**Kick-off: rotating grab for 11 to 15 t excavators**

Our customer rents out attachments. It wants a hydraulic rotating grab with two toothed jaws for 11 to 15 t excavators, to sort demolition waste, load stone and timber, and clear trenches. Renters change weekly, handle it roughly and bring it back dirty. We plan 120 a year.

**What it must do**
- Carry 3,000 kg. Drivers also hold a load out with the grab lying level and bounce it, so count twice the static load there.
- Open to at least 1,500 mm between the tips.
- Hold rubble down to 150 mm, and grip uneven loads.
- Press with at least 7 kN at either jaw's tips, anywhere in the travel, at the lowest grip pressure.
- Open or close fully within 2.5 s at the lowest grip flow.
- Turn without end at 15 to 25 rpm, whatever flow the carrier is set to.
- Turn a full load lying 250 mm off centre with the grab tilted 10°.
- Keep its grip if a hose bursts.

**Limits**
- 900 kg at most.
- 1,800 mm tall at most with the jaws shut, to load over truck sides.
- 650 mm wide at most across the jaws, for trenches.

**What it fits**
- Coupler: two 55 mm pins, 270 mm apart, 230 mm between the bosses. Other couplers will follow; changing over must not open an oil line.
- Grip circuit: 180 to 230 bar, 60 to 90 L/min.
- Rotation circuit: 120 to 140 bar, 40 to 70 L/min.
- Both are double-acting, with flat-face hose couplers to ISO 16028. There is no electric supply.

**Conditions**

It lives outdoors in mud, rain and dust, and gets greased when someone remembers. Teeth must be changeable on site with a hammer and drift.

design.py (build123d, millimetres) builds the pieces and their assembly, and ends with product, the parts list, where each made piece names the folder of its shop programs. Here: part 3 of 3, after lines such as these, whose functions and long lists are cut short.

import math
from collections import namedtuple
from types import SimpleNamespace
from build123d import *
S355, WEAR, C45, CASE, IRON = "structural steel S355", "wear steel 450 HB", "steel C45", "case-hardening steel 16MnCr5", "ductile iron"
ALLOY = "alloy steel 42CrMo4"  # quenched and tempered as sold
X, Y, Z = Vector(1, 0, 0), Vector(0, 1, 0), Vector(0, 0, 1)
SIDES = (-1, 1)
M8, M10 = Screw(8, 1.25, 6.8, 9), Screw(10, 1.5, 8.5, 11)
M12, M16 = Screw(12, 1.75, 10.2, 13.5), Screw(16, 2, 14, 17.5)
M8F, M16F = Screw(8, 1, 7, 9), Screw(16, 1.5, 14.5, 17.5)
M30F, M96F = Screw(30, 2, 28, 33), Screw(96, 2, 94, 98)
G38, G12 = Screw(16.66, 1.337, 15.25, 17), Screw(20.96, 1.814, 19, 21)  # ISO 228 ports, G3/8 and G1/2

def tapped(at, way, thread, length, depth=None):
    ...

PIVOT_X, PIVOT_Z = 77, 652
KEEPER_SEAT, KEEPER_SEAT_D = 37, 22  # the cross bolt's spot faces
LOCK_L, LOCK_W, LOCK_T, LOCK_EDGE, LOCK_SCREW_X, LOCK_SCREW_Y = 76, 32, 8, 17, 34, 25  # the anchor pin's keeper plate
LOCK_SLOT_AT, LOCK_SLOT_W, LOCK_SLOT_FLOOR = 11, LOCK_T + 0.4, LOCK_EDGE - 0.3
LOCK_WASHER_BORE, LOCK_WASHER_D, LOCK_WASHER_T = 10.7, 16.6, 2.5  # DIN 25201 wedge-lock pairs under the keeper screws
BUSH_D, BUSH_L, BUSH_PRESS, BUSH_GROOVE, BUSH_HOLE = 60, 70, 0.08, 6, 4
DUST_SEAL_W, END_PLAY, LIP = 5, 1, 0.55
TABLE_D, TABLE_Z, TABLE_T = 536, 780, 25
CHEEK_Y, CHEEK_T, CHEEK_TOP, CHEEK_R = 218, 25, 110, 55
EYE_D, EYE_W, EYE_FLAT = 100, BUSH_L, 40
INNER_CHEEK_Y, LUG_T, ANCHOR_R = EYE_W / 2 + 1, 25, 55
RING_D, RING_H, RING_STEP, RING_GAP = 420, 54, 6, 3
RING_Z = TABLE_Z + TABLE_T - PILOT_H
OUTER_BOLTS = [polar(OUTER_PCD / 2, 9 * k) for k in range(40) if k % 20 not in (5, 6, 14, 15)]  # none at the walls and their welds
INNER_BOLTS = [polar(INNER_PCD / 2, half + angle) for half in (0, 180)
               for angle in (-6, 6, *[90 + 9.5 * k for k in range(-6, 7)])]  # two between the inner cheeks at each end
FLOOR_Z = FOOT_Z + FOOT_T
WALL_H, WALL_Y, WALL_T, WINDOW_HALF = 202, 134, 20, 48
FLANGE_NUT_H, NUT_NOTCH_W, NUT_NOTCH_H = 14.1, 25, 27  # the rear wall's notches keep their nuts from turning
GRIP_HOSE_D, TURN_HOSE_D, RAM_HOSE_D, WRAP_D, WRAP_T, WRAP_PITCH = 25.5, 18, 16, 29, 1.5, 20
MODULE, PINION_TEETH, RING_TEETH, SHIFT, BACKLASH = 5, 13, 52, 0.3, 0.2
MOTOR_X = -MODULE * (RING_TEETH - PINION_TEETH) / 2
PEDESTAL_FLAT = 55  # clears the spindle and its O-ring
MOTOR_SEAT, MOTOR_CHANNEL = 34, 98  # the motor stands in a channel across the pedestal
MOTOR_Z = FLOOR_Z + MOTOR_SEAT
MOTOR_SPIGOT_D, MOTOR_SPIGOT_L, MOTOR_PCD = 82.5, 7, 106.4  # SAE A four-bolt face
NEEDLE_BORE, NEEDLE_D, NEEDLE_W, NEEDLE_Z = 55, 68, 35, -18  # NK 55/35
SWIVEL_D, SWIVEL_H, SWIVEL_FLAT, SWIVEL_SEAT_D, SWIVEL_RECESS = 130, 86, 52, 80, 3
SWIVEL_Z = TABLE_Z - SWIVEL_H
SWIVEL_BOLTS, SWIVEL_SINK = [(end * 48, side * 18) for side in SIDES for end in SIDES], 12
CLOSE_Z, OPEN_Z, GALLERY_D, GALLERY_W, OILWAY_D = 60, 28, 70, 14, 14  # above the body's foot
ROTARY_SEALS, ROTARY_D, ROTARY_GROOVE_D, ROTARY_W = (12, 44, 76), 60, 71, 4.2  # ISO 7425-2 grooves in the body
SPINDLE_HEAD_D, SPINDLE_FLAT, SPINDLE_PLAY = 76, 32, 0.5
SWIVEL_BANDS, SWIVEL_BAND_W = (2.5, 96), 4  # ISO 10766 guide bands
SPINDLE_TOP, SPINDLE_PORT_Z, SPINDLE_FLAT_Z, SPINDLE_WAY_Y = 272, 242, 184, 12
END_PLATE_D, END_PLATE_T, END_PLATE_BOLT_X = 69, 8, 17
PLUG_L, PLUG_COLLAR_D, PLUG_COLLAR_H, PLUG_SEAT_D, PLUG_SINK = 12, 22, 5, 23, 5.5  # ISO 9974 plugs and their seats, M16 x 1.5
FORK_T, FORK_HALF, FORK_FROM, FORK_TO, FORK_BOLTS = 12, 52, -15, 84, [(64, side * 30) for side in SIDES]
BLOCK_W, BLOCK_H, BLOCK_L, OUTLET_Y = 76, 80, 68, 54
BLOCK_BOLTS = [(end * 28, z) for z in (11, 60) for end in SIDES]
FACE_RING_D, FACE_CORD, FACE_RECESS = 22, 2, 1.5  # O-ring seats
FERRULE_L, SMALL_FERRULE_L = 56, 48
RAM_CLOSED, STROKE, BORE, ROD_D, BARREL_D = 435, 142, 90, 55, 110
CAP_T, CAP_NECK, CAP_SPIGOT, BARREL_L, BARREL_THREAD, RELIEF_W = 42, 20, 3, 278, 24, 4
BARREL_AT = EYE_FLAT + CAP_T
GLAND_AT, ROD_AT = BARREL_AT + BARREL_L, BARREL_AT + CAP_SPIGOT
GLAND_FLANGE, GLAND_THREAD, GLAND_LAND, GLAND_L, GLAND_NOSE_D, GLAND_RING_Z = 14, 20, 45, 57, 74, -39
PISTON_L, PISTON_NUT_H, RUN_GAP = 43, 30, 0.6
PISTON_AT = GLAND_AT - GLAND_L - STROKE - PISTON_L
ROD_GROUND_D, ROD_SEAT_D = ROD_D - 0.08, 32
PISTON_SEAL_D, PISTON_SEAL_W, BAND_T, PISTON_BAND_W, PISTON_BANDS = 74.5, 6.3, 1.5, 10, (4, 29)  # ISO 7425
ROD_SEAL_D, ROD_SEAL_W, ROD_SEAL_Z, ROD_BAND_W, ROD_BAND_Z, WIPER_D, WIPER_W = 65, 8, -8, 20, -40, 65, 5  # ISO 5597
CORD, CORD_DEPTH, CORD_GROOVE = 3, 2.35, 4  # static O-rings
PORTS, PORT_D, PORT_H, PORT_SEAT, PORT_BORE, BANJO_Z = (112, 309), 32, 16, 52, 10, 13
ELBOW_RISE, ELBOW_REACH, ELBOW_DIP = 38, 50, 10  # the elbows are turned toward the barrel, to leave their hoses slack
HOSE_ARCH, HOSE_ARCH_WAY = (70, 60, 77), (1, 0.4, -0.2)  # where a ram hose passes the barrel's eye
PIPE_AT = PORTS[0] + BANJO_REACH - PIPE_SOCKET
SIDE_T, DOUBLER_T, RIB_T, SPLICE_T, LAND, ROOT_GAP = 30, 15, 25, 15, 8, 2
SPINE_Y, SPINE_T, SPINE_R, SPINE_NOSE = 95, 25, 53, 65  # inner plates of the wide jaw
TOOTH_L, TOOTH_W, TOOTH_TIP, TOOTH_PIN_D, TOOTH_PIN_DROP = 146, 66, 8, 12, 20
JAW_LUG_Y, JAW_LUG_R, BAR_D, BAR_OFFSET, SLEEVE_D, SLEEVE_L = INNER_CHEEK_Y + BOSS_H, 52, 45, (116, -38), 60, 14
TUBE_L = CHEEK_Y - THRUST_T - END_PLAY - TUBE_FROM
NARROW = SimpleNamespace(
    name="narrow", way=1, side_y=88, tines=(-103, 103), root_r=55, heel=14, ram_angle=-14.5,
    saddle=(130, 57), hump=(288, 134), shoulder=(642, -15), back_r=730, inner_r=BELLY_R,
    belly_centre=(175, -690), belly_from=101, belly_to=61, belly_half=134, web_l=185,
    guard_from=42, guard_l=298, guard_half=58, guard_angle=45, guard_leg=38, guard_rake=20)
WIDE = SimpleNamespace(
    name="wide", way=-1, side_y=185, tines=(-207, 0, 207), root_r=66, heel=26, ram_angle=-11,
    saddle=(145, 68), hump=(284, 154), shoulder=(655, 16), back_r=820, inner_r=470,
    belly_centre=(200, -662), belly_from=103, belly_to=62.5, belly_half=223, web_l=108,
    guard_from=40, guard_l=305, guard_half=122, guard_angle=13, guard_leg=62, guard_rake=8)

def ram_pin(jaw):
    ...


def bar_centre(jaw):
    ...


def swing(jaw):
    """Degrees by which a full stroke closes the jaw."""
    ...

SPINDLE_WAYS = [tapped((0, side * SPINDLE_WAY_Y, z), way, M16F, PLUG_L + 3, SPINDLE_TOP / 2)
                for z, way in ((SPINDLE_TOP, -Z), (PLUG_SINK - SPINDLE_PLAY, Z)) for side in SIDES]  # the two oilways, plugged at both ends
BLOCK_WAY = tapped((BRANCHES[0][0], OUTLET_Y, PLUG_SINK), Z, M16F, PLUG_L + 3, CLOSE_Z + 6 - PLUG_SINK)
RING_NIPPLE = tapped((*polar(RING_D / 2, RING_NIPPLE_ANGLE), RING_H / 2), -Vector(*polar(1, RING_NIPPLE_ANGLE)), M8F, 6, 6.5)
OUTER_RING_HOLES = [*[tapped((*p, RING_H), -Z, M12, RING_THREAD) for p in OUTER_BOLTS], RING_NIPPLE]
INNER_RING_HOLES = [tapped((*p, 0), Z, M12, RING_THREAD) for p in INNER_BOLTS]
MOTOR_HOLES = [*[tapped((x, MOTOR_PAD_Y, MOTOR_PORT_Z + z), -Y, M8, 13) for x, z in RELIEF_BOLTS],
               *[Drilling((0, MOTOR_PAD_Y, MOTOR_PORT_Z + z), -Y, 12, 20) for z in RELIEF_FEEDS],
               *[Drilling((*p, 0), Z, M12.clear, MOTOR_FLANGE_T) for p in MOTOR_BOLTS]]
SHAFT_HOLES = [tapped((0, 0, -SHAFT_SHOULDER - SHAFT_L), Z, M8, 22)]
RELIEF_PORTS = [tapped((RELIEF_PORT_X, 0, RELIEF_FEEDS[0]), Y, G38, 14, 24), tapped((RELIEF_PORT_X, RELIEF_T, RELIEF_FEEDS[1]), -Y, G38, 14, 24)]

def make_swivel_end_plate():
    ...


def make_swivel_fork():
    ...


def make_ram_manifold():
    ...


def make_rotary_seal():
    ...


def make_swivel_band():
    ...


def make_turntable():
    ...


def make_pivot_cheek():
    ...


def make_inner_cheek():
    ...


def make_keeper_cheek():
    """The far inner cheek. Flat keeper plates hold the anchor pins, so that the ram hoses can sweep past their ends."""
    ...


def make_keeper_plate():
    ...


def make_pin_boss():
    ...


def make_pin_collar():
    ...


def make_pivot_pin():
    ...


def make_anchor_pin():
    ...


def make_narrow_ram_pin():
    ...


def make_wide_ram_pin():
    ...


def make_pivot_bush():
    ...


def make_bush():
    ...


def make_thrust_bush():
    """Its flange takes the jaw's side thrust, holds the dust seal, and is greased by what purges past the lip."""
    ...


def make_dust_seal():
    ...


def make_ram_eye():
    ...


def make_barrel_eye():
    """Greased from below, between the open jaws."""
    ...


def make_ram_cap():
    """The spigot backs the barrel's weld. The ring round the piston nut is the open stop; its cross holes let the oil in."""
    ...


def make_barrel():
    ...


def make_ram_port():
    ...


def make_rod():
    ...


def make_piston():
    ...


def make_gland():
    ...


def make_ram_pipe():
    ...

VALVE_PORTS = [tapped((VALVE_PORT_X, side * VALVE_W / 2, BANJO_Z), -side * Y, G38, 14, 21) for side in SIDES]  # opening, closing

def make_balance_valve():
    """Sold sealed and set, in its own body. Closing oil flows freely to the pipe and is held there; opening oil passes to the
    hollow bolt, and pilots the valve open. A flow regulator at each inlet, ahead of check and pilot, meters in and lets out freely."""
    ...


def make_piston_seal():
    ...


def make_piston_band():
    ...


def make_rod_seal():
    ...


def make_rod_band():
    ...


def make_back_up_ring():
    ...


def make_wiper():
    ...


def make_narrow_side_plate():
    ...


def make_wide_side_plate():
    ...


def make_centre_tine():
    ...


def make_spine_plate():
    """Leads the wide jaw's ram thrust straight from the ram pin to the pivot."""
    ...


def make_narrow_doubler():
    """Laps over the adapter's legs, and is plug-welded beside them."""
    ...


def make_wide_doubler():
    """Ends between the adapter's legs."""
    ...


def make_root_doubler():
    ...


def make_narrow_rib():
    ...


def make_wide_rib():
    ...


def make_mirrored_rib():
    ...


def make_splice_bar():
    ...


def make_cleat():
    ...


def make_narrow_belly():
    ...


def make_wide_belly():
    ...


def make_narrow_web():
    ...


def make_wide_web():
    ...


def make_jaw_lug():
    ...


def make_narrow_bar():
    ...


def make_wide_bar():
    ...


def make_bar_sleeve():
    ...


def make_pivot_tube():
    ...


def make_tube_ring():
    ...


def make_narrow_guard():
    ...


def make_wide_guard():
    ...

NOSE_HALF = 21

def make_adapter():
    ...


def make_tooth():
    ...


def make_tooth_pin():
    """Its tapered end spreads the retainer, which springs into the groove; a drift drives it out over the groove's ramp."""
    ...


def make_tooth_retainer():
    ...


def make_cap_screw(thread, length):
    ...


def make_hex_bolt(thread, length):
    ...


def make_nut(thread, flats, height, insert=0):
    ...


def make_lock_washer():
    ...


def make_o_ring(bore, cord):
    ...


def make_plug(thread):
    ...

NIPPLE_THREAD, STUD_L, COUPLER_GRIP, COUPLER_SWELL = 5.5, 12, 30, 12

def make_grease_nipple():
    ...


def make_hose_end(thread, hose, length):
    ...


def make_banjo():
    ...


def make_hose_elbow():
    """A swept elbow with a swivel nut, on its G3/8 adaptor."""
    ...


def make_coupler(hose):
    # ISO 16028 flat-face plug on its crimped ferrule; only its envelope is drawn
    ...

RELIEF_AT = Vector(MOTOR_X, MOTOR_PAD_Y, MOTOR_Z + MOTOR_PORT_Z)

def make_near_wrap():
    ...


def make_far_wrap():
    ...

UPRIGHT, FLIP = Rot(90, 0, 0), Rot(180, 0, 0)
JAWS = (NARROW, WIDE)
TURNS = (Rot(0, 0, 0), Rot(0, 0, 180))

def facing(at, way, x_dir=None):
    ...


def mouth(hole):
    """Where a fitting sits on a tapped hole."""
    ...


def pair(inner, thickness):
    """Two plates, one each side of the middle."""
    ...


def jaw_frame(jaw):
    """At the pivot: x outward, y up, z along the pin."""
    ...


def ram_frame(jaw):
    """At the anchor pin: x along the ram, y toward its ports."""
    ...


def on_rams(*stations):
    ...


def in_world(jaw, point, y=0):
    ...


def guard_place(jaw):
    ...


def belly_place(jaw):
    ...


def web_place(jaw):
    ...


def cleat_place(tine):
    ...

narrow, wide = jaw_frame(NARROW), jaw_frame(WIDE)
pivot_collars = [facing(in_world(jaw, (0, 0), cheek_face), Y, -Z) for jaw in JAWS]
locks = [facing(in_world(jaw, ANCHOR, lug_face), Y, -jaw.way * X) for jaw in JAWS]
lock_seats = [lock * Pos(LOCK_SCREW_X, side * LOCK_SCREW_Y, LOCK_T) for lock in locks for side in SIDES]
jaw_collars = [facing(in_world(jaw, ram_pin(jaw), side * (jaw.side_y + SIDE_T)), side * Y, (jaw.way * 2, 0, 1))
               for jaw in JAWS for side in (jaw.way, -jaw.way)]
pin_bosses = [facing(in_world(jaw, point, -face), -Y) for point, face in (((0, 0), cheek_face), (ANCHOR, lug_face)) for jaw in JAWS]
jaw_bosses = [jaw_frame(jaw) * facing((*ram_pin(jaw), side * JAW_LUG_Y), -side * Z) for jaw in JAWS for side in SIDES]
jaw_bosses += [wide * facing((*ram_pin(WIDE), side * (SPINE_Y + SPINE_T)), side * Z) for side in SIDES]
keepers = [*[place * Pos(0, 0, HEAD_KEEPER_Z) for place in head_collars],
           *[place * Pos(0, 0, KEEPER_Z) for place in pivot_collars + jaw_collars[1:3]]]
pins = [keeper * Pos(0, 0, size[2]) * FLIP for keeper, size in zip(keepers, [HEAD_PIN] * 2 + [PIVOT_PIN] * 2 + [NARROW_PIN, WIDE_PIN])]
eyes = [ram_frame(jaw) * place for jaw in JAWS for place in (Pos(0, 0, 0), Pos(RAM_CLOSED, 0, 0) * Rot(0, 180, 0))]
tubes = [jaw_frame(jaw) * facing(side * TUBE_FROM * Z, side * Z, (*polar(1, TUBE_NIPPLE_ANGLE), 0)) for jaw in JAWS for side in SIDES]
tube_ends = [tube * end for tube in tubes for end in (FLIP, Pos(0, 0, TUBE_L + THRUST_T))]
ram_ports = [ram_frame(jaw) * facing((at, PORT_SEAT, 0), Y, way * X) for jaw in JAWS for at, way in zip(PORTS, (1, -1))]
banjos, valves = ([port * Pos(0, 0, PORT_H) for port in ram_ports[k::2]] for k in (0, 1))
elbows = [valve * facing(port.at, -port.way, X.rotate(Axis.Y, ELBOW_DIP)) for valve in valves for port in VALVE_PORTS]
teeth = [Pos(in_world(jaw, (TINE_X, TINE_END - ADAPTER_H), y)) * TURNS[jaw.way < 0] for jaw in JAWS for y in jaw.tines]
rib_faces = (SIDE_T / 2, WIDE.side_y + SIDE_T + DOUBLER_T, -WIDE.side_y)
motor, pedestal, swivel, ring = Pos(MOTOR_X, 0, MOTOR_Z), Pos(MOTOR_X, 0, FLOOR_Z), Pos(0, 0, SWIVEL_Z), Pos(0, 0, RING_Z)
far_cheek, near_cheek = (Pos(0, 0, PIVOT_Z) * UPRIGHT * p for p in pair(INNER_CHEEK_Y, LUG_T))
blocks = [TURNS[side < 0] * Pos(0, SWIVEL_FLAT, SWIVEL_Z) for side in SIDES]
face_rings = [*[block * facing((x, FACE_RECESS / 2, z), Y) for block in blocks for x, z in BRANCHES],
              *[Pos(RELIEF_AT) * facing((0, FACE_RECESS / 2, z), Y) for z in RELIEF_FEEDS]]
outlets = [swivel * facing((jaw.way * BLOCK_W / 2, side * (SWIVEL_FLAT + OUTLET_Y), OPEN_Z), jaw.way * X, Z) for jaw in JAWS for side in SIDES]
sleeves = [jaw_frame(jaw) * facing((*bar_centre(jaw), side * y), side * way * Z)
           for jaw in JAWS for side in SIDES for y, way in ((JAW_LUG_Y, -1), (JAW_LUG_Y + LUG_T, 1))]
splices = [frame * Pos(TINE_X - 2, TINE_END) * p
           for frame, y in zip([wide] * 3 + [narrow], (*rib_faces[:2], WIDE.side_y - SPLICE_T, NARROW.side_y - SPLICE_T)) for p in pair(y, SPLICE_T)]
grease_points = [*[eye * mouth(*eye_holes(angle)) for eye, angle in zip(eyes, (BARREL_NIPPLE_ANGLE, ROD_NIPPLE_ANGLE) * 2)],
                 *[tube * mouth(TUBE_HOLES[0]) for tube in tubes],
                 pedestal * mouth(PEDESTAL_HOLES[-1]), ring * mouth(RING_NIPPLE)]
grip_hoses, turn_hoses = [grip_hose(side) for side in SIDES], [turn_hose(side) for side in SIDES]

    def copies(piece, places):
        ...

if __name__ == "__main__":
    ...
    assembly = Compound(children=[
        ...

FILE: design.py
        *copies(make_rotary_seal(), [swivel * Pos(0, 0, z - ROTARY_W / 2) for z in ROTARY_SEALS]),  # Rotary seal
        *copies(make_swivel_band(), [swivel * Pos(0, 0, z) for z in SWIVEL_BANDS]),  # Swivel bearing band
        swivel * Pos(0, 0, -SPINDLE_PLAY - END_PLATE_T) * make_swivel_end_plate(),  # Swivel end plate-1
        *copies(make_cap_screw(M8, 20), [swivel * Pos(end * END_PLATE_BOLT_X, 0, -SPINDLE_PLAY - END_PLATE_T) * FLIP for end in SIDES]),  # End plate screw
        *copies(make_cap_screw(M10, 90), [swivel * Pos(*p, SWIVEL_SINK) * FLIP for p in SWIVEL_BOLTS]),  # Swivel screw
        Pos(0, 0, FLOOR_Z) * make_swivel_fork(),  # Swivel fork-1
        *copies(make_cap_screw(M10, 30), [Pos(*p, FLOOR_Z + FORK_T) for p in FORK_BOLTS]),  # Fork screw
        *copies(make_ram_manifold(), blocks),  # Ram manifold
        *copies(make_cap_screw(M8, 80), [block * facing((x, BLOCK_L, z), Y) for block in blocks for x, z in BLOCK_BOLTS]),  # Manifold screw
        *copies(make_o_ring(FACE_RING_D - 2 * FACE_CORD, FACE_CORD), face_rings),  # Face O-ring
        *copies(make_plug(M16F), [swivel * mouth(hole) for hole in SPINDLE_WAYS] + [block * mouth(BLOCK_WAY) for block in blocks]),  # Plug
        Pos(0, 0, TABLE_Z) * make_turntable(),  # Turntable-1
        *copies(make_pivot_cheek(), [turn * Pos(0, -CHEEK_Y, PIVOT_Z) * UPRIGHT for turn in TURNS]),  # Pivot cheek
        near_cheek * make_inner_cheek(),  # Inner cheek-1
        far_cheek * make_keeper_cheek(),  # Keeper cheek-1
        *copies(make_pin_boss(), pin_bosses),  # Pin boss
        *copies(make_pin_collar(), pivot_collars),  # Pin collar
        *copies(make_pin_boss(), jaw_bosses),  # Jaw boss
        *copies(make_pin_collar(), jaw_collars),  # Jaw collar
        *copies(make_pivot_pin(), pins[2:4]),  # Pivot pin
        *copies(make_anchor_pin(), [lock * Pos(0, 0, LOCK_T / 2 + LOCK_SLOT_AT) * FLIP for lock in locks]),  # Anchor pin
        *copies(make_keeper_plate(), locks),  # Keeper plate
        *copies(make_lock_washer(), lock_seats),  # Lock washer
        *copies(make_hex_bolt(M10, 25), [seat * Pos(0, 0, LOCK_WASHER_T) for seat in lock_seats]),  # Keeper screw
        pins[4] * make_narrow_ram_pin(),  # Narrow ram pin-1
        pins[5] * make_wide_ram_pin(),  # Wide ram pin-1
        *copies(make_hex_bolt(M10, 90), [keeper * facing(KEEPER_SEAT * X, X, Y) for keeper in keepers]),  # Cross bolt
        *copies(make_nut(M10, 16, 8.4, 3), [keeper * facing(-KEEPER_SEAT * X, -X, Y) for keeper in keepers]),  # Cross nut

        *copies(make_barrel_eye(), eyes[0::2]),  # Barrel eye
        *copies(make_ram_eye(), eyes[1::2]),  # Ram eye
        *copies(make_ram_cap(), on_rams(EYE_FLAT)),  # Ram cap
        *copies(make_barrel(), on_rams(BARREL_AT)),  # Barrel
        *copies(make_ram_port(), ram_ports),  # Ram port
        *copies(make_balance_valve(), valves),  # Balance valve
        *copies(make_ram_pipe(), [place * Pos(0, PORT_SEAT + PORT_H + BANJO_Z) for place in on_rams(PIPE_AT)]),  # Ram pipe
        *copies(make_banjo(), banjos),  # Banjo
        *copies(make_rod(), on_rams(ROD_AT)),  # Rod
        *copies(make_piston(), on_rams(PISTON_AT)),  # Piston
        *copies(make_nut(M30F, 46, PISTON_NUT_H), on_rams(PISTON_AT - PISTON_NUT_H)),  # Piston nut
        *copies(make_piston_seal(), on_rams(PISTON_AT + (PISTON_L - PISTON_SEAL_W) / 2)),  # Piston seal
        *copies(make_piston_band(), on_rams(*[PISTON_AT + z for z in PISTON_BANDS])),  # Piston wear band
        *copies(make_o_ring(ROD_SEAT_D - 1, CORD), on_rams(PISTON_AT + PISTON_L / 2)),  # Piston O-ring
        *copies(make_gland(), on_rams(GLAND_AT)),  # Gland
        *copies(make_o_ring(BORE - 5, CORD), on_rams(GLAND_AT + GLAND_RING_Z)),  # Gland O-ring
        *copies(make_back_up_ring(), on_rams(GLAND_AT + GLAND_RING_Z + CORD_GROOVE / 2)),  # Back-up ring
        *copies(make_rod_seal(), on_rams(GLAND_AT + ROD_SEAL_Z)),  # Rod seal
        *copies(make_rod_band(), on_rams(GLAND_AT + ROD_BAND_Z)),  # Rod wear band
        *copies(make_wiper(), on_rams(GLAND_AT + GLAND_FLANGE - WIPER_W)),  # Wiper
        *copies(make_bush(), [eye * Pos(0, 0, -BUSH_L / 2) for eye in eyes]),  # Bush
        *copies(make_pivot_bush(), [tube * Pos(0, 0, DUST_SEAL_W) for tube in tubes]),  # Pivot bush
        *copies(make_thrust_bush(), [tube * Pos(0, 0, TUBE_L) for tube in tubes]),  # Thrust bush
        *copies(make_dust_seal(), [end * Pos(0, 0, -DUST_SEAL_W) for end in tube_ends]),  # Dust seal
        *copies(make_pivot_tube(), tubes),  # Pivot tube
        *copies(make_jaw_lug(), [jaw_frame(jaw) * Pos(*ram_pin(jaw)) * p for jaw in JAWS for p in pair(JAW_LUG_Y, LUG_T)]),  # Jaw lug
        *copies(make_bar_sleeve(), sleeves),  # Bar sleeve
        *copies(make_narrow_side_plate(), [narrow * p for p in pair(NARROW.side_y, SIDE_T)]),  # Narrow side plate
        *copies(make_narrow_doubler(), [narrow * p for p in pair(NARROW.side_y + SIDE_T, DOUBLER_T)]),  # Narrow doubler
        *copies(make_root_doubler(), [narrow * p for p in pair(NARROW.side_y + SIDE_T, DOUBLER_T)]),  # Root doubler
        *copies(make_tube_ring(), [narrow * facing(side * (NARROW.side_y + SIDE_T + DOUBLER_T) * Z, side * Z) for side in SIDES]),  # Tube ring
        *copies(make_narrow_rib(), [narrow * p for p in pair(NARROW.side_y - RIB_T, RIB_T)]),  # Narrow rib
        *copies(make_cleat(), [cleat_place(tine) for tine in NARROW.tines]),  # Cleat
        belly_place(NARROW) * make_narrow_belly(),  # Narrow belly-1
        web_place(NARROW) * make_narrow_web(),  # Narrow web-1
        narrow * Pos(*bar_centre(NARROW)) * make_narrow_bar(),  # Narrow bar-1
        guard_place(NARROW) * make_narrow_guard(),  # Narrow guard-1
        *copies(make_wide_side_plate(), [wide * p for p in pair(WIDE.side_y, SIDE_T)]),  # Wide side plate
        wide * Pos(0, 0, -SIDE_T / 2) * make_centre_tine(),  # Centre tine-1
        *copies(make_wide_doubler(), [wide * p for p in pair(WIDE.side_y + SIDE_T, DOUBLER_T)]),  # Wide doubler
        *copies(make_wide_rib(), [wide * Pos(0, 0, z) for z in rib_faces]),  # Wide rib
        *copies(make_mirrored_rib(), [wide * Pos(0, 0, -z - RIB_T) for z in rib_faces]),  # Mirrored rib
        *copies(make_spine_plate(), [wide * p for p in pair(SPINE_Y, SPINE_T)]),  # Spine plate
        belly_place(WIDE) * make_wide_belly(),  # Wide belly-1
        web_place(WIDE) * make_wide_web(),  # Wide web-1
        wide * Pos(*bar_centre(WIDE)) * make_wide_bar(),  # Wide bar-1
        guard_place(WIDE) * make_wide_guard(),  # Wide guard-1
        *copies(make_splice_bar(), splices),  # Splice bar
        *copies(make_adapter(), teeth),  # Adapter
        *copies(make_tooth(), teeth),  # Tooth
        *copies(make_tooth_pin(), [tooth * facing(-TOOTH_PIN_DROP * Z, Y) for tooth in teeth]),  # Tooth pin
        *copies(make_tooth_retainer(), [tooth * facing((0, NOSE_HALF, -TOOTH_PIN_DROP), -Y) for tooth in teeth]),  # Tooth retainer
        *copies(make_grease_nipple(), grease_points),  # Grease nipple
        *copies(make_hose_end(G12, GRIP_HOSE_D, FERRULE_L), [swivel * facing((0, side * SPINDLE_FLAT, SPINDLE_PORT_Z), side * Y) for side in SIDES]),  # Grip hose end
        *copies(make_hose_end(G38, TURN_HOSE_D, SMALL_FERRULE_L), [Pos(RELIEF_AT) * mouth(port) for port in RELIEF_PORTS]),  # Motor hose end
        *copies(make_hose_end(G38, RAM_HOSE_D, SMALL_FERRULE_L), outlets),  # Ram hose end
        *copies(make_hose_elbow(), elbows),  # Hose elbow
        *copies(make_coupler(GRIP_HOSE_D), [facing(hose @ 1 - COUPLER_GRIP * X, X, Y) for hose in grip_hoses]),  # Grip coupler
        *copies(make_coupler(TURN_HOSE_D), [facing(hose @ 1 - COUPLER_GRIP * X, X, Y) for hose in turn_hoses]),  # Motor coupler
        make_near_wrap(),  # Near wrap-1
        make_far_wrap(),  # Far wrap-1
    ])

    def named(piece, *numbers):
        return [f"{piece}-{n}" for n in numbers]

    def run(piece, last, first=1):
        return named(piece, *range(first, last + 1))

    def made(material, finish, *names):
        return {name: {"folder": name.lower().replace(" ", "_"), "material": material, "finish": finish} for name in names}

    def bought(name, material, finish, grams, threads=()):
        return {"bought": name, "material": material, "finish": finish, "grams": grams, "threads": list(threads)}

    def male(thread, start, end):
        return [{"male": True, "d": thread.d, "pitch": thread.pitch, "from": [0, 0, start], "to": [0, 0, end]}]

    def female(holes):
        return [{"male": False, "d": h.thread.d, "pitch": h.thread.pitch, "from": h.at, "to": Vector(h.at) + h.way * h.length} for h in holes if h.thread]

    def joined(how, to, *lists):
        return [[copy, to, how] for names in lists for copy in names]

    def put(names, way, travel):
        return {"put": [names] if isinstance(names, str) else names, "from": way, "travel": travel}

    def put_by(names, *path):
        return {"put": [names] if isinstance(names, str) else names, "path": path}

    def cross_bolted(n):
        keeper = Plane(keepers[n - 1])
        return [put(f"Cross bolt-{n}", keeper.x_dir, 200), put_by(f"Cross nut-{n}", keeper.x_dir * -18, keeper.z_dir * 220)]

    GREY, BLACK, BRIGHT, ZINC = "#5a5b57 paint", "#242426 paint", "steel", "zinc steel"
    SLEWING_RING = "four-point ball slewing bearing 420 x 54, 22 mm balls, sealed, internal gear m5 z52"
    ORBITAL_MOTOR = "hydraulic orbital motor 315 cm3, 140 bar, 75 L/min, SAE A four-bolt, 32 mm shaft, high-pressure shaft seal, case checks"

    pieces = {
        **made(S355, GREY, "Housing foot", "Side wall", "End wall", "Rear wall", "Top flange", "Housing gusset", "Hose saddle", "Head base",
               "Head cheek", "Head gusset", "Head rib", "Head boss", "Head collar", "Head ring", "Pedestal", "Swivel fork", "Turntable",
               "Pivot cheek", "Inner cheek", "Keeper cheek", "Pin boss", "Pin collar"),
        **made(S355, BLACK, "Ram eye", "Barrel eye", "Ram cap", "Barrel", "Ram port", "Pivot tube", "Jaw lug", "Bar sleeve", "Tube ring",
               "Spine plate", "Narrow web", "Narrow bar", "Narrow guard", "Wide web", "Wide bar", "Wide guard"),
        **made(WEAR, BLACK, "Narrow side plate", "Narrow doubler", "Root doubler", "Narrow rib", "Cleat", "Narrow belly",
               "Wide side plate", "Centre tine", "Wide doubler", "Wide rib", "Mirrored rib", "Wide belly", "Splice bar"),
        **made(S355, ZINC, "Hose cap", "Ram manifold", "Ram pipe", "Swivel end plate", "Keeper plate"),
        **made(C45, BRIGHT, "Head pin", "Piston"),
        **made(C45, "blackened steel", "Pivot pin", "Gland", "Pinion washer"),
        **made(ALLOY, "blackened steel", "Anchor pin", "Narrow ram pin", "Wide ram pin"),
        **made(IRON, "blackened steel", "Swivel body", "Swivel sleeve"),
        **made(C45, "chrome", "Spindle"),
        # A rod's tail takes every push on the back of its shut jaw. The piston nuts are tightened, oiled, to 1,100 N m.
        **made(ALLOY, "chrome", "Rod"),
        **made(CASE, BRIGHT, "Pinion", "Bush", "Pivot bush", "Thrust bush"),
        "Jaw boss": {"folder": "pin_boss", "material": S355, "finish": BLACK},
        "Jaw collar": {"folder": "pin_collar", "material": S355, "finish": BLACK},
        # Screws are class 10.9. Those without a lock nut or lock washer, and the glands, go in with thread locker.
        **{name: {"bought": size} for name, size in {
            "Clamp screw": "ISO4762 M8x25", "Flange bolt": "ISO4017 M16x65", "End bolt": "ISO4017 M16x40", "Dowel": "ISO2338 16x24",
            "Ring screw": "ISO4762 M12x45", "Pedestal screw": "ISO4762 M10x65", "Motor screw": "ISO4762 M12x30", "Pinion screw": "ISO4762 M8x45",
            "Relief screw": "ISO4762 M8x50", "End plate screw": "ISO4762 M8x20", "Swivel screw": "ISO4762 M10x90", "Fork screw": "ISO4762 M10x30",
            "Manifold screw": "ISO4762 M8x80", "Keeper screw": "ISO4017 M10x25", "Cross bolt": "ISO4017 M10x90", "Cross nut": "ISO7040 M10"}.items()},
        # The O-rings that hold oil pressure are 90 Shore A, the weather ring 70.
        **{name: {"bought": size, "material": "rubber NBR"} for name, size in {
            "Face O-ring": "ORING 18x2", "Piston O-ring": "ORING 31x3", "Gland O-ring": "ORING 85x3", "Weather O-ring": "ORING 68x7"}.items()},
        "Flange nut": bought("full-height lock nut ISO 7040 M16, class 10", "steel", ZINC, 36, female([tapped((0, 0, 0), Z, M16, FLANGE_NUT_H)])),
        "Lock washer": bought("wedge-lock washer pair DIN 25201 M10, 10.7 x 16.6 x 2.5", "steel", ZINC, 2),
        "Slewing outer ring": bought(SLEWING_RING, ALLOY, GREY, 11000, female(OUTER_RING_HOLES)),
        "Slewing inner ring": bought(SLEWING_RING, ALLOY, "blackened steel", 13000, female(INNER_RING_HOLES)),
        "Motor": bought(ORBITAL_MOTOR, "cast iron", BLACK, 8200, female(MOTOR_HOLES)),
        "Motor shaft": bought(ORBITAL_MOTOR, "steel", BRIGHT, 1100, female(SHAFT_HOLES)),
        "Key": bought("parallel key DIN 6885 A 10 x 8 x 45", "steel", BRIGHT, 27),
        "Relief block": bought("motor-mounted valve: cross-port reliefs 140 bar, two pressure-compensated meter-in regulators 27 L/min",
                               "steel", "blackened steel", 2600, female(RELIEF_PORTS)),
        "Needle bearing": bought("needle roller bearing NK 55/35", "steel", BRIGHT, 250),
        "Circlip": {**bought("internal circlip DIN 472 68 x 2.5", "spring steel", "blackened steel", 19), "flexible": True},
        "Rotary seal": bought("rotary seal 60 x 71 x 4.2, 300 bar", "TPU", "blue plastic", 6),
        "Swivel bearing band": {**bought("guide band strip 4 x 1.5, cut for a 60 bore", "PTFE", "brown plastic", 3), "flexible": True},
        "Balance valve": bought("counterbalance valve in its own body, with G3/8 hollow bolt, 350 bar, 50 L/min, set to 300 bar, relief-compensated, "
                                "with pressure-compensated meter-in regulators: 45 L/min closing, 30 L/min opening",
                                "steel", BLACK, 1650, male(G38, 0, -STUD_L) + female(VALVE_PORTS)),
        "Plug": bought("collared screw plug ISO 9974-4 M16 x 1.5, form E, 400 bar", "steel", ZINC, 30, male(M16F, 0, -PLUG_L)),
        "Piston nut": bought("all-metal lock nut DIN 980 M30 x 2", "steel", "blackened steel", 300, female([tapped((0, 0, 0), Z, M30F, PISTON_NUT_H)])),
        "Piston seal": bought("piston seal 90 x 74.5 x 6.3, 400 bar", "TPU", "blue plastic", 15),
        "Piston wear band": {**bought("guide band strip 10 x 1.5, cut for a 90 bore", "PTFE", "brown plastic", 9), "flexible": True},
        "Rod seal": bought("rod seal 55 x 65 x 8, 400 bar", "TPU", "blue plastic", 8),
        "Rod wear band": {**bought("guide band strip 20 x 1.5, cut for a 55 rod", "PTFE", "brown plastic", 10), "flexible": True},
        "Back-up ring": {**bought("scarf-cut back-up ring ISO 3601-4, 85.3 x 90 x 1.4", "PTFE", "white plastic", 2), "flexible": True},
        "Wiper": bought("wiper seal 55 x 65 x 5, press-in", "TPU", "black rubber", 6),
        "Dust seal": bought("pin dust seal 50 x 60 x 5, press-in", "TPU", "black rubber", 6),
        "Adapter": bought("two-strap weld-on tooth adapter, 65 mm series", "cast steel", BLACK, 1500),
        "Tooth": bought("side-pin bucket tooth, 65 mm series, 50 HRC", "cast steel", BLACK, 2300),
        "Tooth pin": bought("grooved tooth pin 12 x 64", "steel", "blackened steel", 56),
        "Tooth retainer": bought("split retainer clip for a 12 mm tooth pin", "spring steel", "blackened steel", 3),
        "Grease nipple": bought("grease nipple DIN 71412 A M8 x 1", "steel", ZINC, 5, male(M8F, 0, -NIPPLE_THREAD)),
        "Grip hose end": bought("crimped hose fitting DN16, male G1/2 ISO 1179-2", "steel", ZINC, 190, male(G12, 0, -STUD_L)),
        "Motor hose end": bought("crimped hose fitting DN10, male G3/8 ISO 1179-2", "steel", ZINC, 100, male(G38, 0, -STUD_L)),
        "Ram hose end": bought("crimped compact hose fitting DN10, male G3/8 ISO 1179-2", "steel", ZINC, 90, male(G38, 0, -STUD_L)),
        "Hose elbow": bought("crimped compact hose elbow DN10 with swivel nut and G3/8 adaptor", "steel", ZINC, 120, male(G38, 0, -STUD_L)),
        "Banjo": bought("banjo pipe fitting 12 L with G3/8 hollow bolt and bonded washers", "steel", ZINC, 170, male(G38, 0, -STUD_L)),
        "Grip coupler": bought("flat-face hose coupler plug ISO 16028, 250 bar", "steel", "blackened steel", 420),
        "Motor coupler": bought("flat-face hose coupler plug ISO 16028 size 10, 250 bar", "steel", "blackened steel", 280),
        "Hose grommet": bought("slit rubber grommet for an 18 mm hose, 24 mm hole, 15 mm wall", "rubber CR", "black rubber", 6),
        "Near wrap": {**bought("spiral hose wrap band 26/29, 1.3 m", "HDPE", "#3a3a3a plastic", 120), "flexible": True},
        "Far wrap": {**bought("spiral hose wrap band 26/29, 1 m", "HDPE", "#3a3a3a plastic", 90), "flexible": True},
    }
    pieces["Barrel"]["threads"] = female([tapped((0, 0, BARREL_L), -Z, M96F, BARREL_THREAD)])
    pieces["Gland"]["threads"] = male(M96F, -RELIEF_W, -GLAND_THREAD)

    ring_screws = run("Ring screw", len(OUTER_BOLTS + INNER_BOLTS))
    outer_screws, inner_screws = ring_screws[:len(OUTER_BOLTS)], ring_screws[len(OUTER_BOLTS):]
    bodies = {
        "housing": ["Housing foot-1"],
        "turntable": ["Turntable-1", "Slewing inner ring-1", "Swivel body-1", "Swivel sleeve-1", "Inner cheek-1", "Keeper cheek-1", *inner_screws,
                      *[copy for piece in ("Pivot cheek", "Pin collar", "Pivot pin", "Anchor pin", "Keeper plate", "Ram manifold",
                                           "Swivel bearing band") for copy in run(piece, 2)],
                      *[copy for piece in ("Pin boss", "Keeper screw", "Lock washer", "Swivel screw", "Face O-ring", "Ram hose end") for copy in run(piece, 4)],
                      *run("Cross bolt", 4, 3), *run("Cross nut", 4, 3), *run("Manifold screw", 8), *run("Plug", 6, 5), *run("Rotary seal", 3)],
        "pinion": ["Motor shaft-1", "Key-1", "Pinion-1", "Pinion washer-1", "Pinion screw-1"],
        "narrow jaw": ["Narrow belly-1", "Narrow web-1", "Narrow bar-1", "Narrow guard-1", "Narrow ram pin-1", *run("Splice bar", 8, 7),
                       *[copy for piece in ("Narrow side plate", "Narrow doubler", "Root doubler", "Tube ring", "Narrow rib", "Cleat",
                                            "Adapter", "Tooth", "Tooth pin", "Tooth retainer") for copy in run(piece, 2)]],
        "wide jaw": ["Wide belly-1", "Wide web-1", "Wide bar-1", "Wide guard-1", "Wide ram pin-1", "Centre tine-1", *run("Splice bar", 6),
                     *run("Wide side plate", 2), *run("Wide doubler", 2), *run("Spine plate", 2), *run("Jaw boss", 6, 5),
                     *run("Wide rib", 3), *run("Mirrored rib", 3),
                     *[copy for piece in ("Adapter", "Tooth", "Tooth pin", "Tooth retainer") for copy in run(piece, 5, 3)]],
    }

    # MAG fillets: 8 mm between the plates of head, housing and frame, 10 mm in the jaws, 6 mm at bosses, collars, ports, gussets, ribs and
    # doublers, 4 mm at the cleats. Where a land is narrower than that, the two edges are welded over together. The grooves of barrels,
    # eyes and adapters are filled from the root. The beads are left off
    rib_seats = ["Centre tine-1", "Wide doubler-2", "Wide side plate-1", "Centre tine-1", "Wide doubler-1", "Wide side plate-2"]
    splice_seats = ["Centre tine-1", "Centre tine-1", *run("Wide doubler", 2), *run("Wide side plate", 2), *run("Narrow side plate", 2)]
    tine_ends = [*named("Narrow side plate", 2, 1), "Wide side plate-1", "Centre tine-1", "Wide side plate-2"]
    joins = [
        *joined("weld", "Housing foot-1", run("Side wall", 4)),
        *joined("weld", "Top flange-1", run("Side wall", 4), run("Housing gusset", 4), run("Hose saddle", 2)),
        *joined("weld", "End wall-1", run("Side wall", 2)), *joined("weld", "Rear wall-1", run("Side wall", 4, 3)),
        *joined("press", "Top flange-1", run("Dowel", 2)), *joined("weld", "Head rib-1", run("Head cheek", 2)),
        *joined("weld", "Head base-1", run("Head cheek", 2), run("Head gusset", 4)),
        *joined("weld", "Head cheek-1", ["Head collar-1", "Head boss-2"], run("Head ring", 2), run("Head gusset", 4, 3)),
        *joined("weld", "Head cheek-2", ["Head collar-2", "Head boss-1"], run("Head ring", 4, 3), run("Head gusset", 2)),
        *joined("weld", "Turntable-1", run("Pivot cheek", 2), ["Inner cheek-1", "Keeper cheek-1"]),
        *joined("weld", "Pivot cheek-1", run("Pin boss", 2)), *joined("weld", "Pivot cheek-2", run("Pin collar", 2)),
        *joined("weld", "Inner cheek-1", run("Pin boss", 4, 3)),
        *[[f"{piece}-{n}", f"Narrow side plate-{n}", "weld"] for piece in ("Root doubler", "Narrow rib", "Cleat") for n in (1, 2)],
        *[[f"Tube ring-{n}", to, "weld"] for n in (1, 2) for to in (f"Root doubler-{n}", f"Pivot tube-{n}")],
        *[[f"Spine plate-{n}", to, "weld"] for n in (1, 2) for to in (f"Pivot tube-{2 + n}", f"Jaw boss-{4 + n}", "Wide belly-1", "Wide web-1")],
        *joined("weld", "Centre tine-1", ["Wide web-1", "Wide bar-1"]),
        *[[rib, seat, "weld"] for rib, seat in zip(run("Wide rib", 3) + run("Mirrored rib", 3) + run("Splice bar", 8), rib_seats + splice_seats)],
        *[[adapter, tine, "weld"] for adapter, tine in zip(run("Adapter", 5), tine_ends)],
        *[[f"Adapter-{n}", bar, "weld"] for n, bar in zip((4, 4, 3, 5, 3, 5, 2, 1), run("Splice bar", 8))],
        *[[f"Adapter-{n}", doubler, "weld"] for n, doubler in zip((3, 5, 2, 1), run("Wide doubler", 2) + run("Narrow doubler", 2))],
        *[[f"Tooth pin-{n}", f"Tooth retainer-{n}", "snap"] for n in range(1, 6)],
        # Each cap is drawn just touching; its screws take up the 2 mm gap and squeeze both hoses through wrap and grommet
        ["Hose cap-1", "Near wrap-1", "clamp"], ["Hose cap-2", "Far wrap-1", "clamp"],
        *joined("rests", "Head base-1", run("Grip coupler", 2), run("Motor coupler", 2)),  # stowed there until they are plugged into the carrier
    ]

    joints = [{"name": "rotation", "type": "hinge", "on": "housing", "moves": "turntable", "at": [0, 0, RING_Z + RING_H / 2], "axis": Z},
              {"name": "motor", "type": "hinge", "on": "housing", "moves": "pinion", "at": [MOTOR_X, 0, MOTOR_Z], "axis": Z}]
    # 315 cm3 at 130 bar, 85% efficient, gives 554 N m; through 52/13 at 95% that is 2,100 N m. The regulators take 10 of the carrier's
    # 140 bar and pass 27 L/min at any load, which is 20 rpm.
    # No drive has a friction brake: trapped oil holds each axis, up to the setting of its relief valve
    drives = [{"joint": "rotation", "by": ["Motor-1", "Motor shaft-1"], "rated": 2100, "peak": 2270, "speed": 120, "brake": True}]
    loops, stops, ram_hoses, ram_groups, jaw_frames, jaw_fittings, hanging = [], [], [], [], [], [], []
    GRIP_BAR = 230
    RAM_FORCE, RAM_PEAK = (bar / 10 * math.pi * BORE ** 2 / 4 for bar in (216, GRIP_BAR))  # N: 14 t at 216 bar

    for n, jaw in enumerate(JAWS, 1):
        title, a, b = jaw.name.title(), 2 * n - 1, 2 * n
        arm, barrel, rod, stroke = (f"{jaw.name} {part}" for part in ("jaw", "barrel", "rod", "ram stroke"))
        ram = Plane(ram_frame(jaw))
        along, up, across, outward = ram.x_dir, ram.y_dir, ram.z_dir, jaw.way * X
        bodies[arm] += [f"Cross bolt-{4 + n}", f"Cross nut-{4 + n}", *named("Grease nipple", 4 + a, 4 + b),
                        *[copy for piece in ("Bar sleeve", "Dust seal") for copy in run(piece, 4 * n, 4 * n - 3)],
                        *[copy for piece in ("Pivot tube", "Pivot bush", "Thrust bush", "Jaw lug", "Jaw boss", "Jaw collar") for copy in named(piece, a, b)]]
        bodies[barrel] = [*[f"{piece}-{n}" for piece in ("Barrel", "Barrel eye", "Ram cap", "Gland", "Gland O-ring", "Rod seal", "Rod wear band", "Wiper",
                                                         "Back-up ring", "Balance valve", "Ram pipe", "Banjo")],
                          f"Bush-{a}", f"Grease nipple-{a}", *named("Ram port", a, b), *named("Hose elbow", a, b)]
        bodies[rod] = [*[f"{piece}-{n}" for piece in ("Rod", "Ram eye", "Piston", "Piston nut", "Piston seal", "Piston O-ring")],
                       f"Bush-{b}", f"Grease nipple-{b}", *named("Piston wear band", a, b)]
        joins += [*joined("weld", f"Barrel-{n}", [f"Ram cap-{n}"], named("Ram port", a, b)), [f"Barrel eye-{n}", f"Ram cap-{n}", "weld"],
                  [f"Ram eye-{n}", f"Rod-{n}", "weld"], [f"Wiper-{n}", f"Gland-{n}", "press"],
                  [f"Bush-{a}", f"Barrel eye-{n}", "press"], [f"Bush-{b}", f"Ram eye-{n}", "press"],
                  *joined("crimp", f"Ram pipe-{n}", [f"Balance valve-{n}", f"Banjo-{n}"])]  # by the unions' cutting rings
        for side, k in enumerate((a, b), 1):
            joins += [*joined("press", f"Pivot tube-{k}", [f"Pivot bush-{k}", f"Thrust bush-{k}", f"Dust seal-{2 * k - 1}"]),
                      [f"Dust seal-{2 * k}", f"Thrust bush-{k}", "press"],
                      *joined("weld", f"Jaw lug-{k}", [f"{title} web-1", f"Jaw boss-{k}"], named("Bar sleeve", 2 * k - 1, 2 * k)),
                      *joined("weld", f"{title} bar-1", named("Bar sleeve", 2 * k - 1, 2 * k)),
                      *joined("weld", f"{title} side plate-{side}", [f"{title} web-1", f"{title} belly-1", f"{title} guard-1", f"Pivot tube-{k}",
                                                                    f"{title} doubler-{side}", f"Jaw collar-{k}", "Wide bar-1" if jaw is WIDE else f"Bar sleeve-{2 * k}"])]

        # The oil that the piston seal shuts in holds the jaw, not the seal's friction: each ram's own balance valve keeps it shut on a load
        # and lets no oil cross to the other, and the carrier's spool keeps it open. The jaws close independently, to follow an uneven load.
        # The barrel swings only as far as the jaw leads it, about 77 degrees
        joints += [{"name": arm, "type": "hinge", "on": "turntable", "moves": arm, "at": in_world(jaw, (0, 0)), "axis": -across, "range": [0, swing(jaw)],
                    "holds_by": [f"Barrel-{n}", f"Piston seal-{n}"]},
                   {"name": f"{jaw.name} ram swing", "type": "hinge", "on": "turntable", "moves": barrel, "at": ram.origin, "axis": -across},
                   {"name": stroke, "type": "slide", "on": barrel, "moves": rod, "at": ram.origin + along * GLAND_AT, "axis": along, "range": [0, STROKE]}]
        loops += [{"between": [rod, arm], "at": in_world(jaw, ram_pin(jaw)), "axis": -across}]
        for joint, shut in ((stroke, STROKE), (arm, swing(jaw))):
            stops += [{"joint": joint, "at": 0, "between": [f"Piston-{n}", f"Ram cap-{n}"]}, {"joint": joint, "at": shut, "between": [f"Piston-{n}", f"Gland-{n}"]}]
        # Each ram drives its jaw about the pivot, with 10 kN m when open and 17 kN m at best.
        # The ratings are for closing; opening, it pulls with 86 kN
        drives += [{"joint": stroke, "by": [f"Barrel-{n}", f"Rod-{n}"], "rated": round(RAM_FORCE), "peak": round(RAM_PEAK), "speed": 90, "brake": True}]

        # Each ram hose, 323 between its ferrules and with an abrasion-proof cover, sweeps past the end of the anchor pin. The swing
        # bends it but doesn't pull on it, even when pressure shortens it.
        for side, outlet, elbow in zip(SIDES, outlets[a - 1:b][::-jaw.way], elbows[a - 1:b]):
            arch, way = (along * x + up * y + across * side * z for x, y, z in (HOSE_ARCH, HOSE_ARCH_WAY))
            ram_hoses += [{"d": RAM_HOSE_D, "finish": "black rubber", "through": [
                ["turntable", (outlet * Pos(0, 0, SMALL_FERRULE_L)).position, outward], [barrel, ram.origin + arch, way.normalized()],
                [barrel, (elbow * Pos(ELBOW_REACH, 0, ELBOW_RISE)).position, -elbow.x_axis.direction]]}]

        ram_groups += [
            {"group": f"{jaw.name} gland", "steps": [
                {"put": [f"Gland-{n}"]}, {"put": [f"Rod wear band-{n}"], "in_place": "opened"}, put(f"Rod seal-{n}", along, 30),
                put(f"Wiper-{n}", along, 15), put(f"Gland O-ring-{n}", -along, 35), {"put": [f"Back-up ring-{n}"], "in_place": "opened"}]},
            {"group": f"{jaw.name} piston", "steps": [
                {"put": [f"Piston-{n}"]}, put(f"Piston O-ring-{n}", along, 35), put(f"Piston seal-{n}", along, 35),
                {"put": named("Piston wear band", a, b), "in_place": "opened"}]},
            {"group": rod, "steps": [
                {"put": [f"Rod-{n}"]}, put(f"Ram eye-{n}", along, 20), put(f"Bush-{b}", Y, 80), put(f"Grease nipple-{b}", (along + up).normalized(), 20),
                put(f"@{jaw.name} gland", -along, 320), put(f"@{jaw.name} piston", -along, 100), put(f"Piston nut-{n}", -along, 45)]},
            {"group": f"{jaw.name} valve", "steps": [
                {"put": [f"Balance valve-{n}"]}, put(f"Ram pipe-{n}", -along, 25), put(f"Banjo-{n}", -along, 25),
                put(f"Hose elbow-{a}", -across, 20), put(f"Hose elbow-{b}", across, 50)]},
            {"group": f"{jaw.name} ram", "steps": [
                {"put": [f"Barrel-{n}"]}, put(named("Ram port", a, b), up, 20), put(f"Ram cap-{n}", -along, 50), put(f"Barrel eye-{n}", -along, 20),
                put(f"Bush-{a}", Y, 100), put(f"Grease nipple-{a}", grease_points[a - 1].z_axis.direction, 30), put(f"@{rod}", along, 300),
                put(f"@{jaw.name} valve", up, 25)]}]
        tips = range(1, 3) if jaw is NARROW else range(3, 6)
        jaw_frames += [[
            {"put": [f"{title} web-1"]}, put(named("Jaw lug", a, b), Z, 30), put_by(f"Jaw boss-{a}", across * 30, 120 * Z), put_by(f"Jaw boss-{b}", across * -30, 120 * Z),
            put(run("Bar sleeve", 4 * n, 4 * n - 3), outward, 90),
            *[put("Centre tine-1", outward, 220), put(run("Spine plate", 2), Z, 60), put("Jaw boss-5", -across, 110), put("Jaw boss-6", across, 110)] * (jaw is WIDE),
            put(f"{title} bar-1", Y, 2 * jaw.side_y + 20), put(f"{title} side plate-1", -across, 40), put(f"{title} belly-1", across, 2 * jaw.belly_half + 20),
            put(f"{title} side plate-2", across, 60), put(f"Pivot tube-{a}", -across, TUBE_L + 20), put(f"Pivot tube-{b}", across, TUBE_L + 20),
            put(named("Adapter", *tips), -Z, 100),
            put([f"{title} doubler-1", f"Jaw collar-{a}"], -across, 60), put([f"{title} doubler-2", f"Jaw collar-{b}"], across, 60), put(f"{title} guard-1", Z, 150)]]
        bushing = [step for k, out in ((a, -across), (b, across)) for step in (
            put_by(f"Pivot bush-{k}", -out * 55, -outward * 120), put_by(f"Dust seal-{2 * k - 1}", -out * 10, -outward * 120),
            put(f"Thrust bush-{k}", out, 90), put(f"Dust seal-{2 * k}", out, 45),
            put_by(f"Grease nipple-{4 + k}", tubes[k - 1].x_axis.direction * 8, -outward * 120))]
        jaw_fittings += [[
            *bushing, put_by(named("Tooth retainer", *tips), across * -12, -70 * Z), put(named("Tooth", *tips), -Z, 70),
            put_by(named("Tooth pin", *tips), across * 70, -160 * Z)]]
        hanging += [put(f"@{jaw.name} ram", -Z, 220), put(f"Anchor pin-{n}", Y, 360), put(f"Keeper plate-{n}", -Z, 170),
                    put(named("Lock washer", a, b), Y, 240), put(named("Keeper screw", a, b), Y, 240),
                    put_by(f"@{arm}", along * 40 - up * 24, along * 640), put(f"Pivot pin-{n}", Y, 540), *cross_bolted(2 + n),
                    put(f"{title} ram pin-1", -Y, 520), *cross_bolted(4 + n)]

    # Each weldment is reamed in line, faced and painted after its last weld. A barrel is threaded and honed once its ports are welded on.
    # The ram hoses are screwed on before the jaws are hung. For new seals the spindle lifts out through the top flange;
    # the anchor pins draw out sideways when the jaws are shut.
    order = [
        {"group": "head", "steps": [
            {"put": ["Head base-1"]}, put(run("Head cheek", 2), Z, 30), put(run("Head gusset", 2), Y, 50), put(run("Head gusset", 4, 3), -Y, 50),
            put("Head rib-1", -X, 130), put(["Head collar-1", "Head boss-2"], -Y, 80), put(["Head collar-2", "Head boss-1"], Y, 80),
            put_by(run("Head ring", 2), 25 * Y, 140 * Z), put_by(run("Head ring", 4, 3), -25 * Y, 140 * Z)]},
        {"group": "motor", "steps": [
            {"put": ["Motor-1", "Motor shaft-1"]}, put("Key-1", X, 50), put(run("Face O-ring", 6, 5), Y, 10), put("Relief block-1", Y, 20),
            put(run("Relief screw", 4), Y, 60)]},
        {"group": "pedestal", "steps": [
            {"put": ["Pedestal-1"]}, put("Needle bearing-1", Z, 70), put("Circlip-1", Z, 35), put("Grease nipple-9", -X, 20)]},
        {"group": "rotator", "steps": [
            {"put": ["Housing foot-1"]}, put(run("Side wall", 4), Z, 30), put("End wall-1", X, 120), put("Rear wall-1", -X, 120), put("Top flange-1", Z, 30),
            put([*run("Housing gusset", 2), "Hose saddle-2"], Y, 70), put([*run("Housing gusset", 4, 3), "Hose saddle-1"], -Y, 70), put(run("Dowel", 2), Z, 20),
            put_by("@pedestal", 27 * Z, -200 * X), put(run("Pedestal screw", 4), Z, 250), put("@motor", Z, 260), put(run("Motor screw", 4), Z, 210),
            put("Pinion-1", -Z, 80), put("Pinion washer-1", -Z, 30), put("Pinion screw-1", -Z, 80)]},
        {"group": "spindle", "steps": [
            {"put": ["Spindle-1"]}, put(run("Plug", 2), Z, 20), put(run("Plug", 4, 3), -Z, 20), put("Weather O-ring-1", Z, 110)]},
        {"group": "swivel body", "steps": [
            {"put": ["Swivel body-1"]}, *[put(seal, Z, 90) for seal in run("Rotary seal", 3)], {"put": ["Swivel bearing band-1"], "in_place": "opened"}]},
        {"group": "swivel sleeve", "steps": [{"put": ["Swivel sleeve-1"]}, {"put": ["Swivel bearing band-2"], "in_place": "opened"}]},
        *[{"group": f"manifold {n}", "steps": [
            {"put": [f"Ram manifold-{n}"]}, put(named("Face O-ring", 2 * n - 1, 2 * n), -side * Y, 10), put(f"Plug-{4 + n}", -Z, 20),
            put(f"Ram hose end-{n}", X, 20), put(f"Ram hose end-{2 + n}", -X, 20)]} for n, side in enumerate(SIDES, 1)],
        *ram_groups,
        {"group": "narrow jaw", "steps": [
            *jaw_frames[0], put("Root doubler-1", Y, 110), put("Root doubler-2", -Y, 110), put("Tube ring-1", Y, 100), put("Tube ring-2", -Y, 100),
            put(run("Splice bar", 8, 7), X, 70), put(run("Narrow rib", 2), X, 170), put(run("Cleat", 2), X, 30), *jaw_fittings[0]]},
        {"group": "wide jaw", "steps": [
            *jaw_frames[1], put(run("Splice bar", 6), -X, 70), put(run("Wide rib", 3) + run("Mirrored rib", 3), -X, 190), *jaw_fittings[1]]},
        {"put": ["Turntable-1"]}, put(["Inner cheek-1", "Keeper cheek-1"], -Z, 30), put(run("Pivot cheek", 2), -Z, 30),
        put(run("Pin boss", 4), -Y, 250), put(run("Pin collar", 2), Y, 80),
        put_by("@swivel body", 140 * Y, -200 * Z), put("@swivel sleeve", Z, 40), put(run("Swivel screw", 4), -Z, 210),
        put(["Slewing inner ring-1", "Slewing outer ring-1"], Z, 30), put(inner_screws, -Z, 240), put("Grease nipple-10", -RING_NIPPLE.way, 70),
        put_by("@manifold 1", -15 * Y, -200 * Z), put_by(run("Manifold screw", 4), -82 * Y, -160 * Z),
        put_by("@manifold 2", 15 * Y, -200 * Z), put_by(run("Manifold screw", 8, 5), 82 * Y, -160 * Z),
        put("@rotator", Z, 70), *[put_by(copy, 47 * Z, way * 120) for copy, way in zip(outer_screws, (
            math.copysign(1, x) * X if abs(y) < WALL_Y else math.copysign(1, y) * Y for x, y in OUTER_BOLTS))],
        put("@spindle", Z, 420), put("Swivel end plate-1", -Z, 110), put(run("End plate screw", 2), -Z, 120),
        put_by("Swivel fork-1", 16 * Z, 260 * X), put(run("Fork screw", 2), Z, 250),
        put(["Grip hose end-1", "Motor hose end-1"], -Y, 310), put(["Grip hose end-2", "Motor hose end-2"], Y, 230),
        *hanging,
        put("@head", Z, 30), put(run("End bolt", 2), Z, 45), put(run("Flange nut", 10, 9), -X, 60), put_by(run("Flange bolt", 10, 9), 67 * Z, -80 * X),
        *[put_by(run(piece, last, last - 3), lift * Z, side * 80 * Y) for piece, lift in (("Flange bolt", 67), ("Flange nut", -28)) for last, side in ((4, -1), (8, 1))],
        put("Head pin-1", -Y, 380), put("Head pin-2", Y, 380), *cross_bolted(1), *cross_bolted(2),
        put_by([*run("Grip coupler", 2), *run("Motor coupler", 2)], 15 * Z, 380 * X), {"put": ["Near wrap-1", "Far wrap-1"], "in_place": "wound"},
        put("Hose grommet-1", -Y, 30), put("Hose grommet-2", Y, 30),
        put("Hose cap-1", -Y, 30), put("Hose cap-2", Y, 30), put(run("Clamp screw", 2), -Y, 45), put(run("Clamp screw", 4, 3), Y, 45),
    ]

    def laid(hose, d):
        count = round(hose.length / 45)
        return {"d": d, "finish": "black rubber", "through": [["housing", hose @ (k / count), hose % (k / count)] for k in range(count + 1)]}

    def oil(start, end):
        return {"of": "hydraulic oil", "bar": GRIP_BAR, "in": [round(v, 1) for v in start], "out": [round(v, 1) for v in end], "bore": 8}

    inside = STUD_L + 3
    flows = [*[oil((0, side * jaw.way * (SPINDLE_FLAT - inside), SWIVEL_Z + SPINDLE_PORT_Z),
                   (jaw.way * (BLOCK_W / 2 - inside), side * (SWIVEL_FLAT + OUTLET_Y), SWIVEL_Z + OPEN_Z)) for side in SIDES for jaw in JAWS],
             *[oil((elbow * Pos(0, 0, -inside)).position, (ram_ports[k] * Pos(0, 0, BORE / 2 + 2 - PORT_SEAT)).position) for elbow, k in zip(elbows, (1, 0, 3, 2))]]

    register = [0, MOTOR_SPIGOT_D / 2, MOTOR_SEAT - MOTOR_SPIGOT_L / 2]  # in the pedestal, round the motor's spigot
    PAYLOAD = 3000
    product = {
        "name": "Rotating multipurpose grab, five tines, for 11-15 t excavators",
        "yearly": 120,
        "pieces": pieces, "bodies": bodies, "joins": joins, "joints": joints, "loops": loops, "stops": stops, "drives": drives, "order": order,
        "couples": [{"follows": "motor", "drive": "rotation", "ratio": RING_TEETH / PINION_TEETH, "between": ["Pinion-1", "Slewing inner ring-1"]}],
        "tools": [{"on": plate, "at": in_world(jaw, (560, -230)), "payload_kg": PAYLOAD / 2} for jaw, plate in zip(JAWS, ("Narrow belly-1", "Centre tine-1"))],
        # No electrics. The carrier feeds two double-acting oil circuits, and its spools and safety lever stop both.
        # Grip, 180-230 bar, 60-90 L/min: two wrapped hoses > spindle > swivel body > manifolds > two hoses to each ram's balance valve.
        # Closing oil > its check > steel pipe > cap end, so no hose holds the load; opening oil > rod end, and > the valve's pilot.
        # The valve's regulators set each jaw's top speed, also when the other jaw stands still.
        # Rotation, 120-140 bar, 40-70 L/min: two hoses > relief block > motor. Oil is metered in and runs out freely either way, so the
        # motor's case, which its checks vent to the return line, stays at return pressure and needs no drain.
        # Hoses are compact two-braid, ISO 11237 R19, 280 bar; their least bend radius is 100 for DN16 and 65 for DN10.
        "cables": [*[laid(hose, GRIP_HOSE_D) for hose in grip_hoses], *[laid(hose, TURN_HOSE_D) for hose in turn_hoses], *ram_hoses],
        "show": [{"move": {"rotation": 40}, "seconds": 1},
                 {"move": {"narrow jaw": swing(NARROW), "wide jaw": swing(WIDE)}, "seconds": 1.7},
                 {"move": {"rotation": 220}, "seconds": 1.8},
                 {"move": {"narrow jaw": 0, "wide jaw": 0}, "seconds": 1.7}],
        "stands": False, "part_of": "excavator", "digs": run("Tooth", 5),
        "carries": [{"on": tine_ends, "newtons": PAYLOAD * 9.81}],
        "tolerances": {"Pedestal": {"general": "ISO 2768-mK", "datums": [[-PEDESTAL_FLAT, 0, MOTOR_SEAT], register],
                                    "features": [{"at": register, "size": "H7"},
                                                 {"at": [0, NEEDLE_D / 2, NEEDLE_Z + NEEDLE_W / 2], "size": "H7", "position": 0.03}]}},
        "spec": {"grams": 795000, "flows": flows, "loads": [{"in": "Barrel-1", "bar": GRIP_BAR}]},
    }
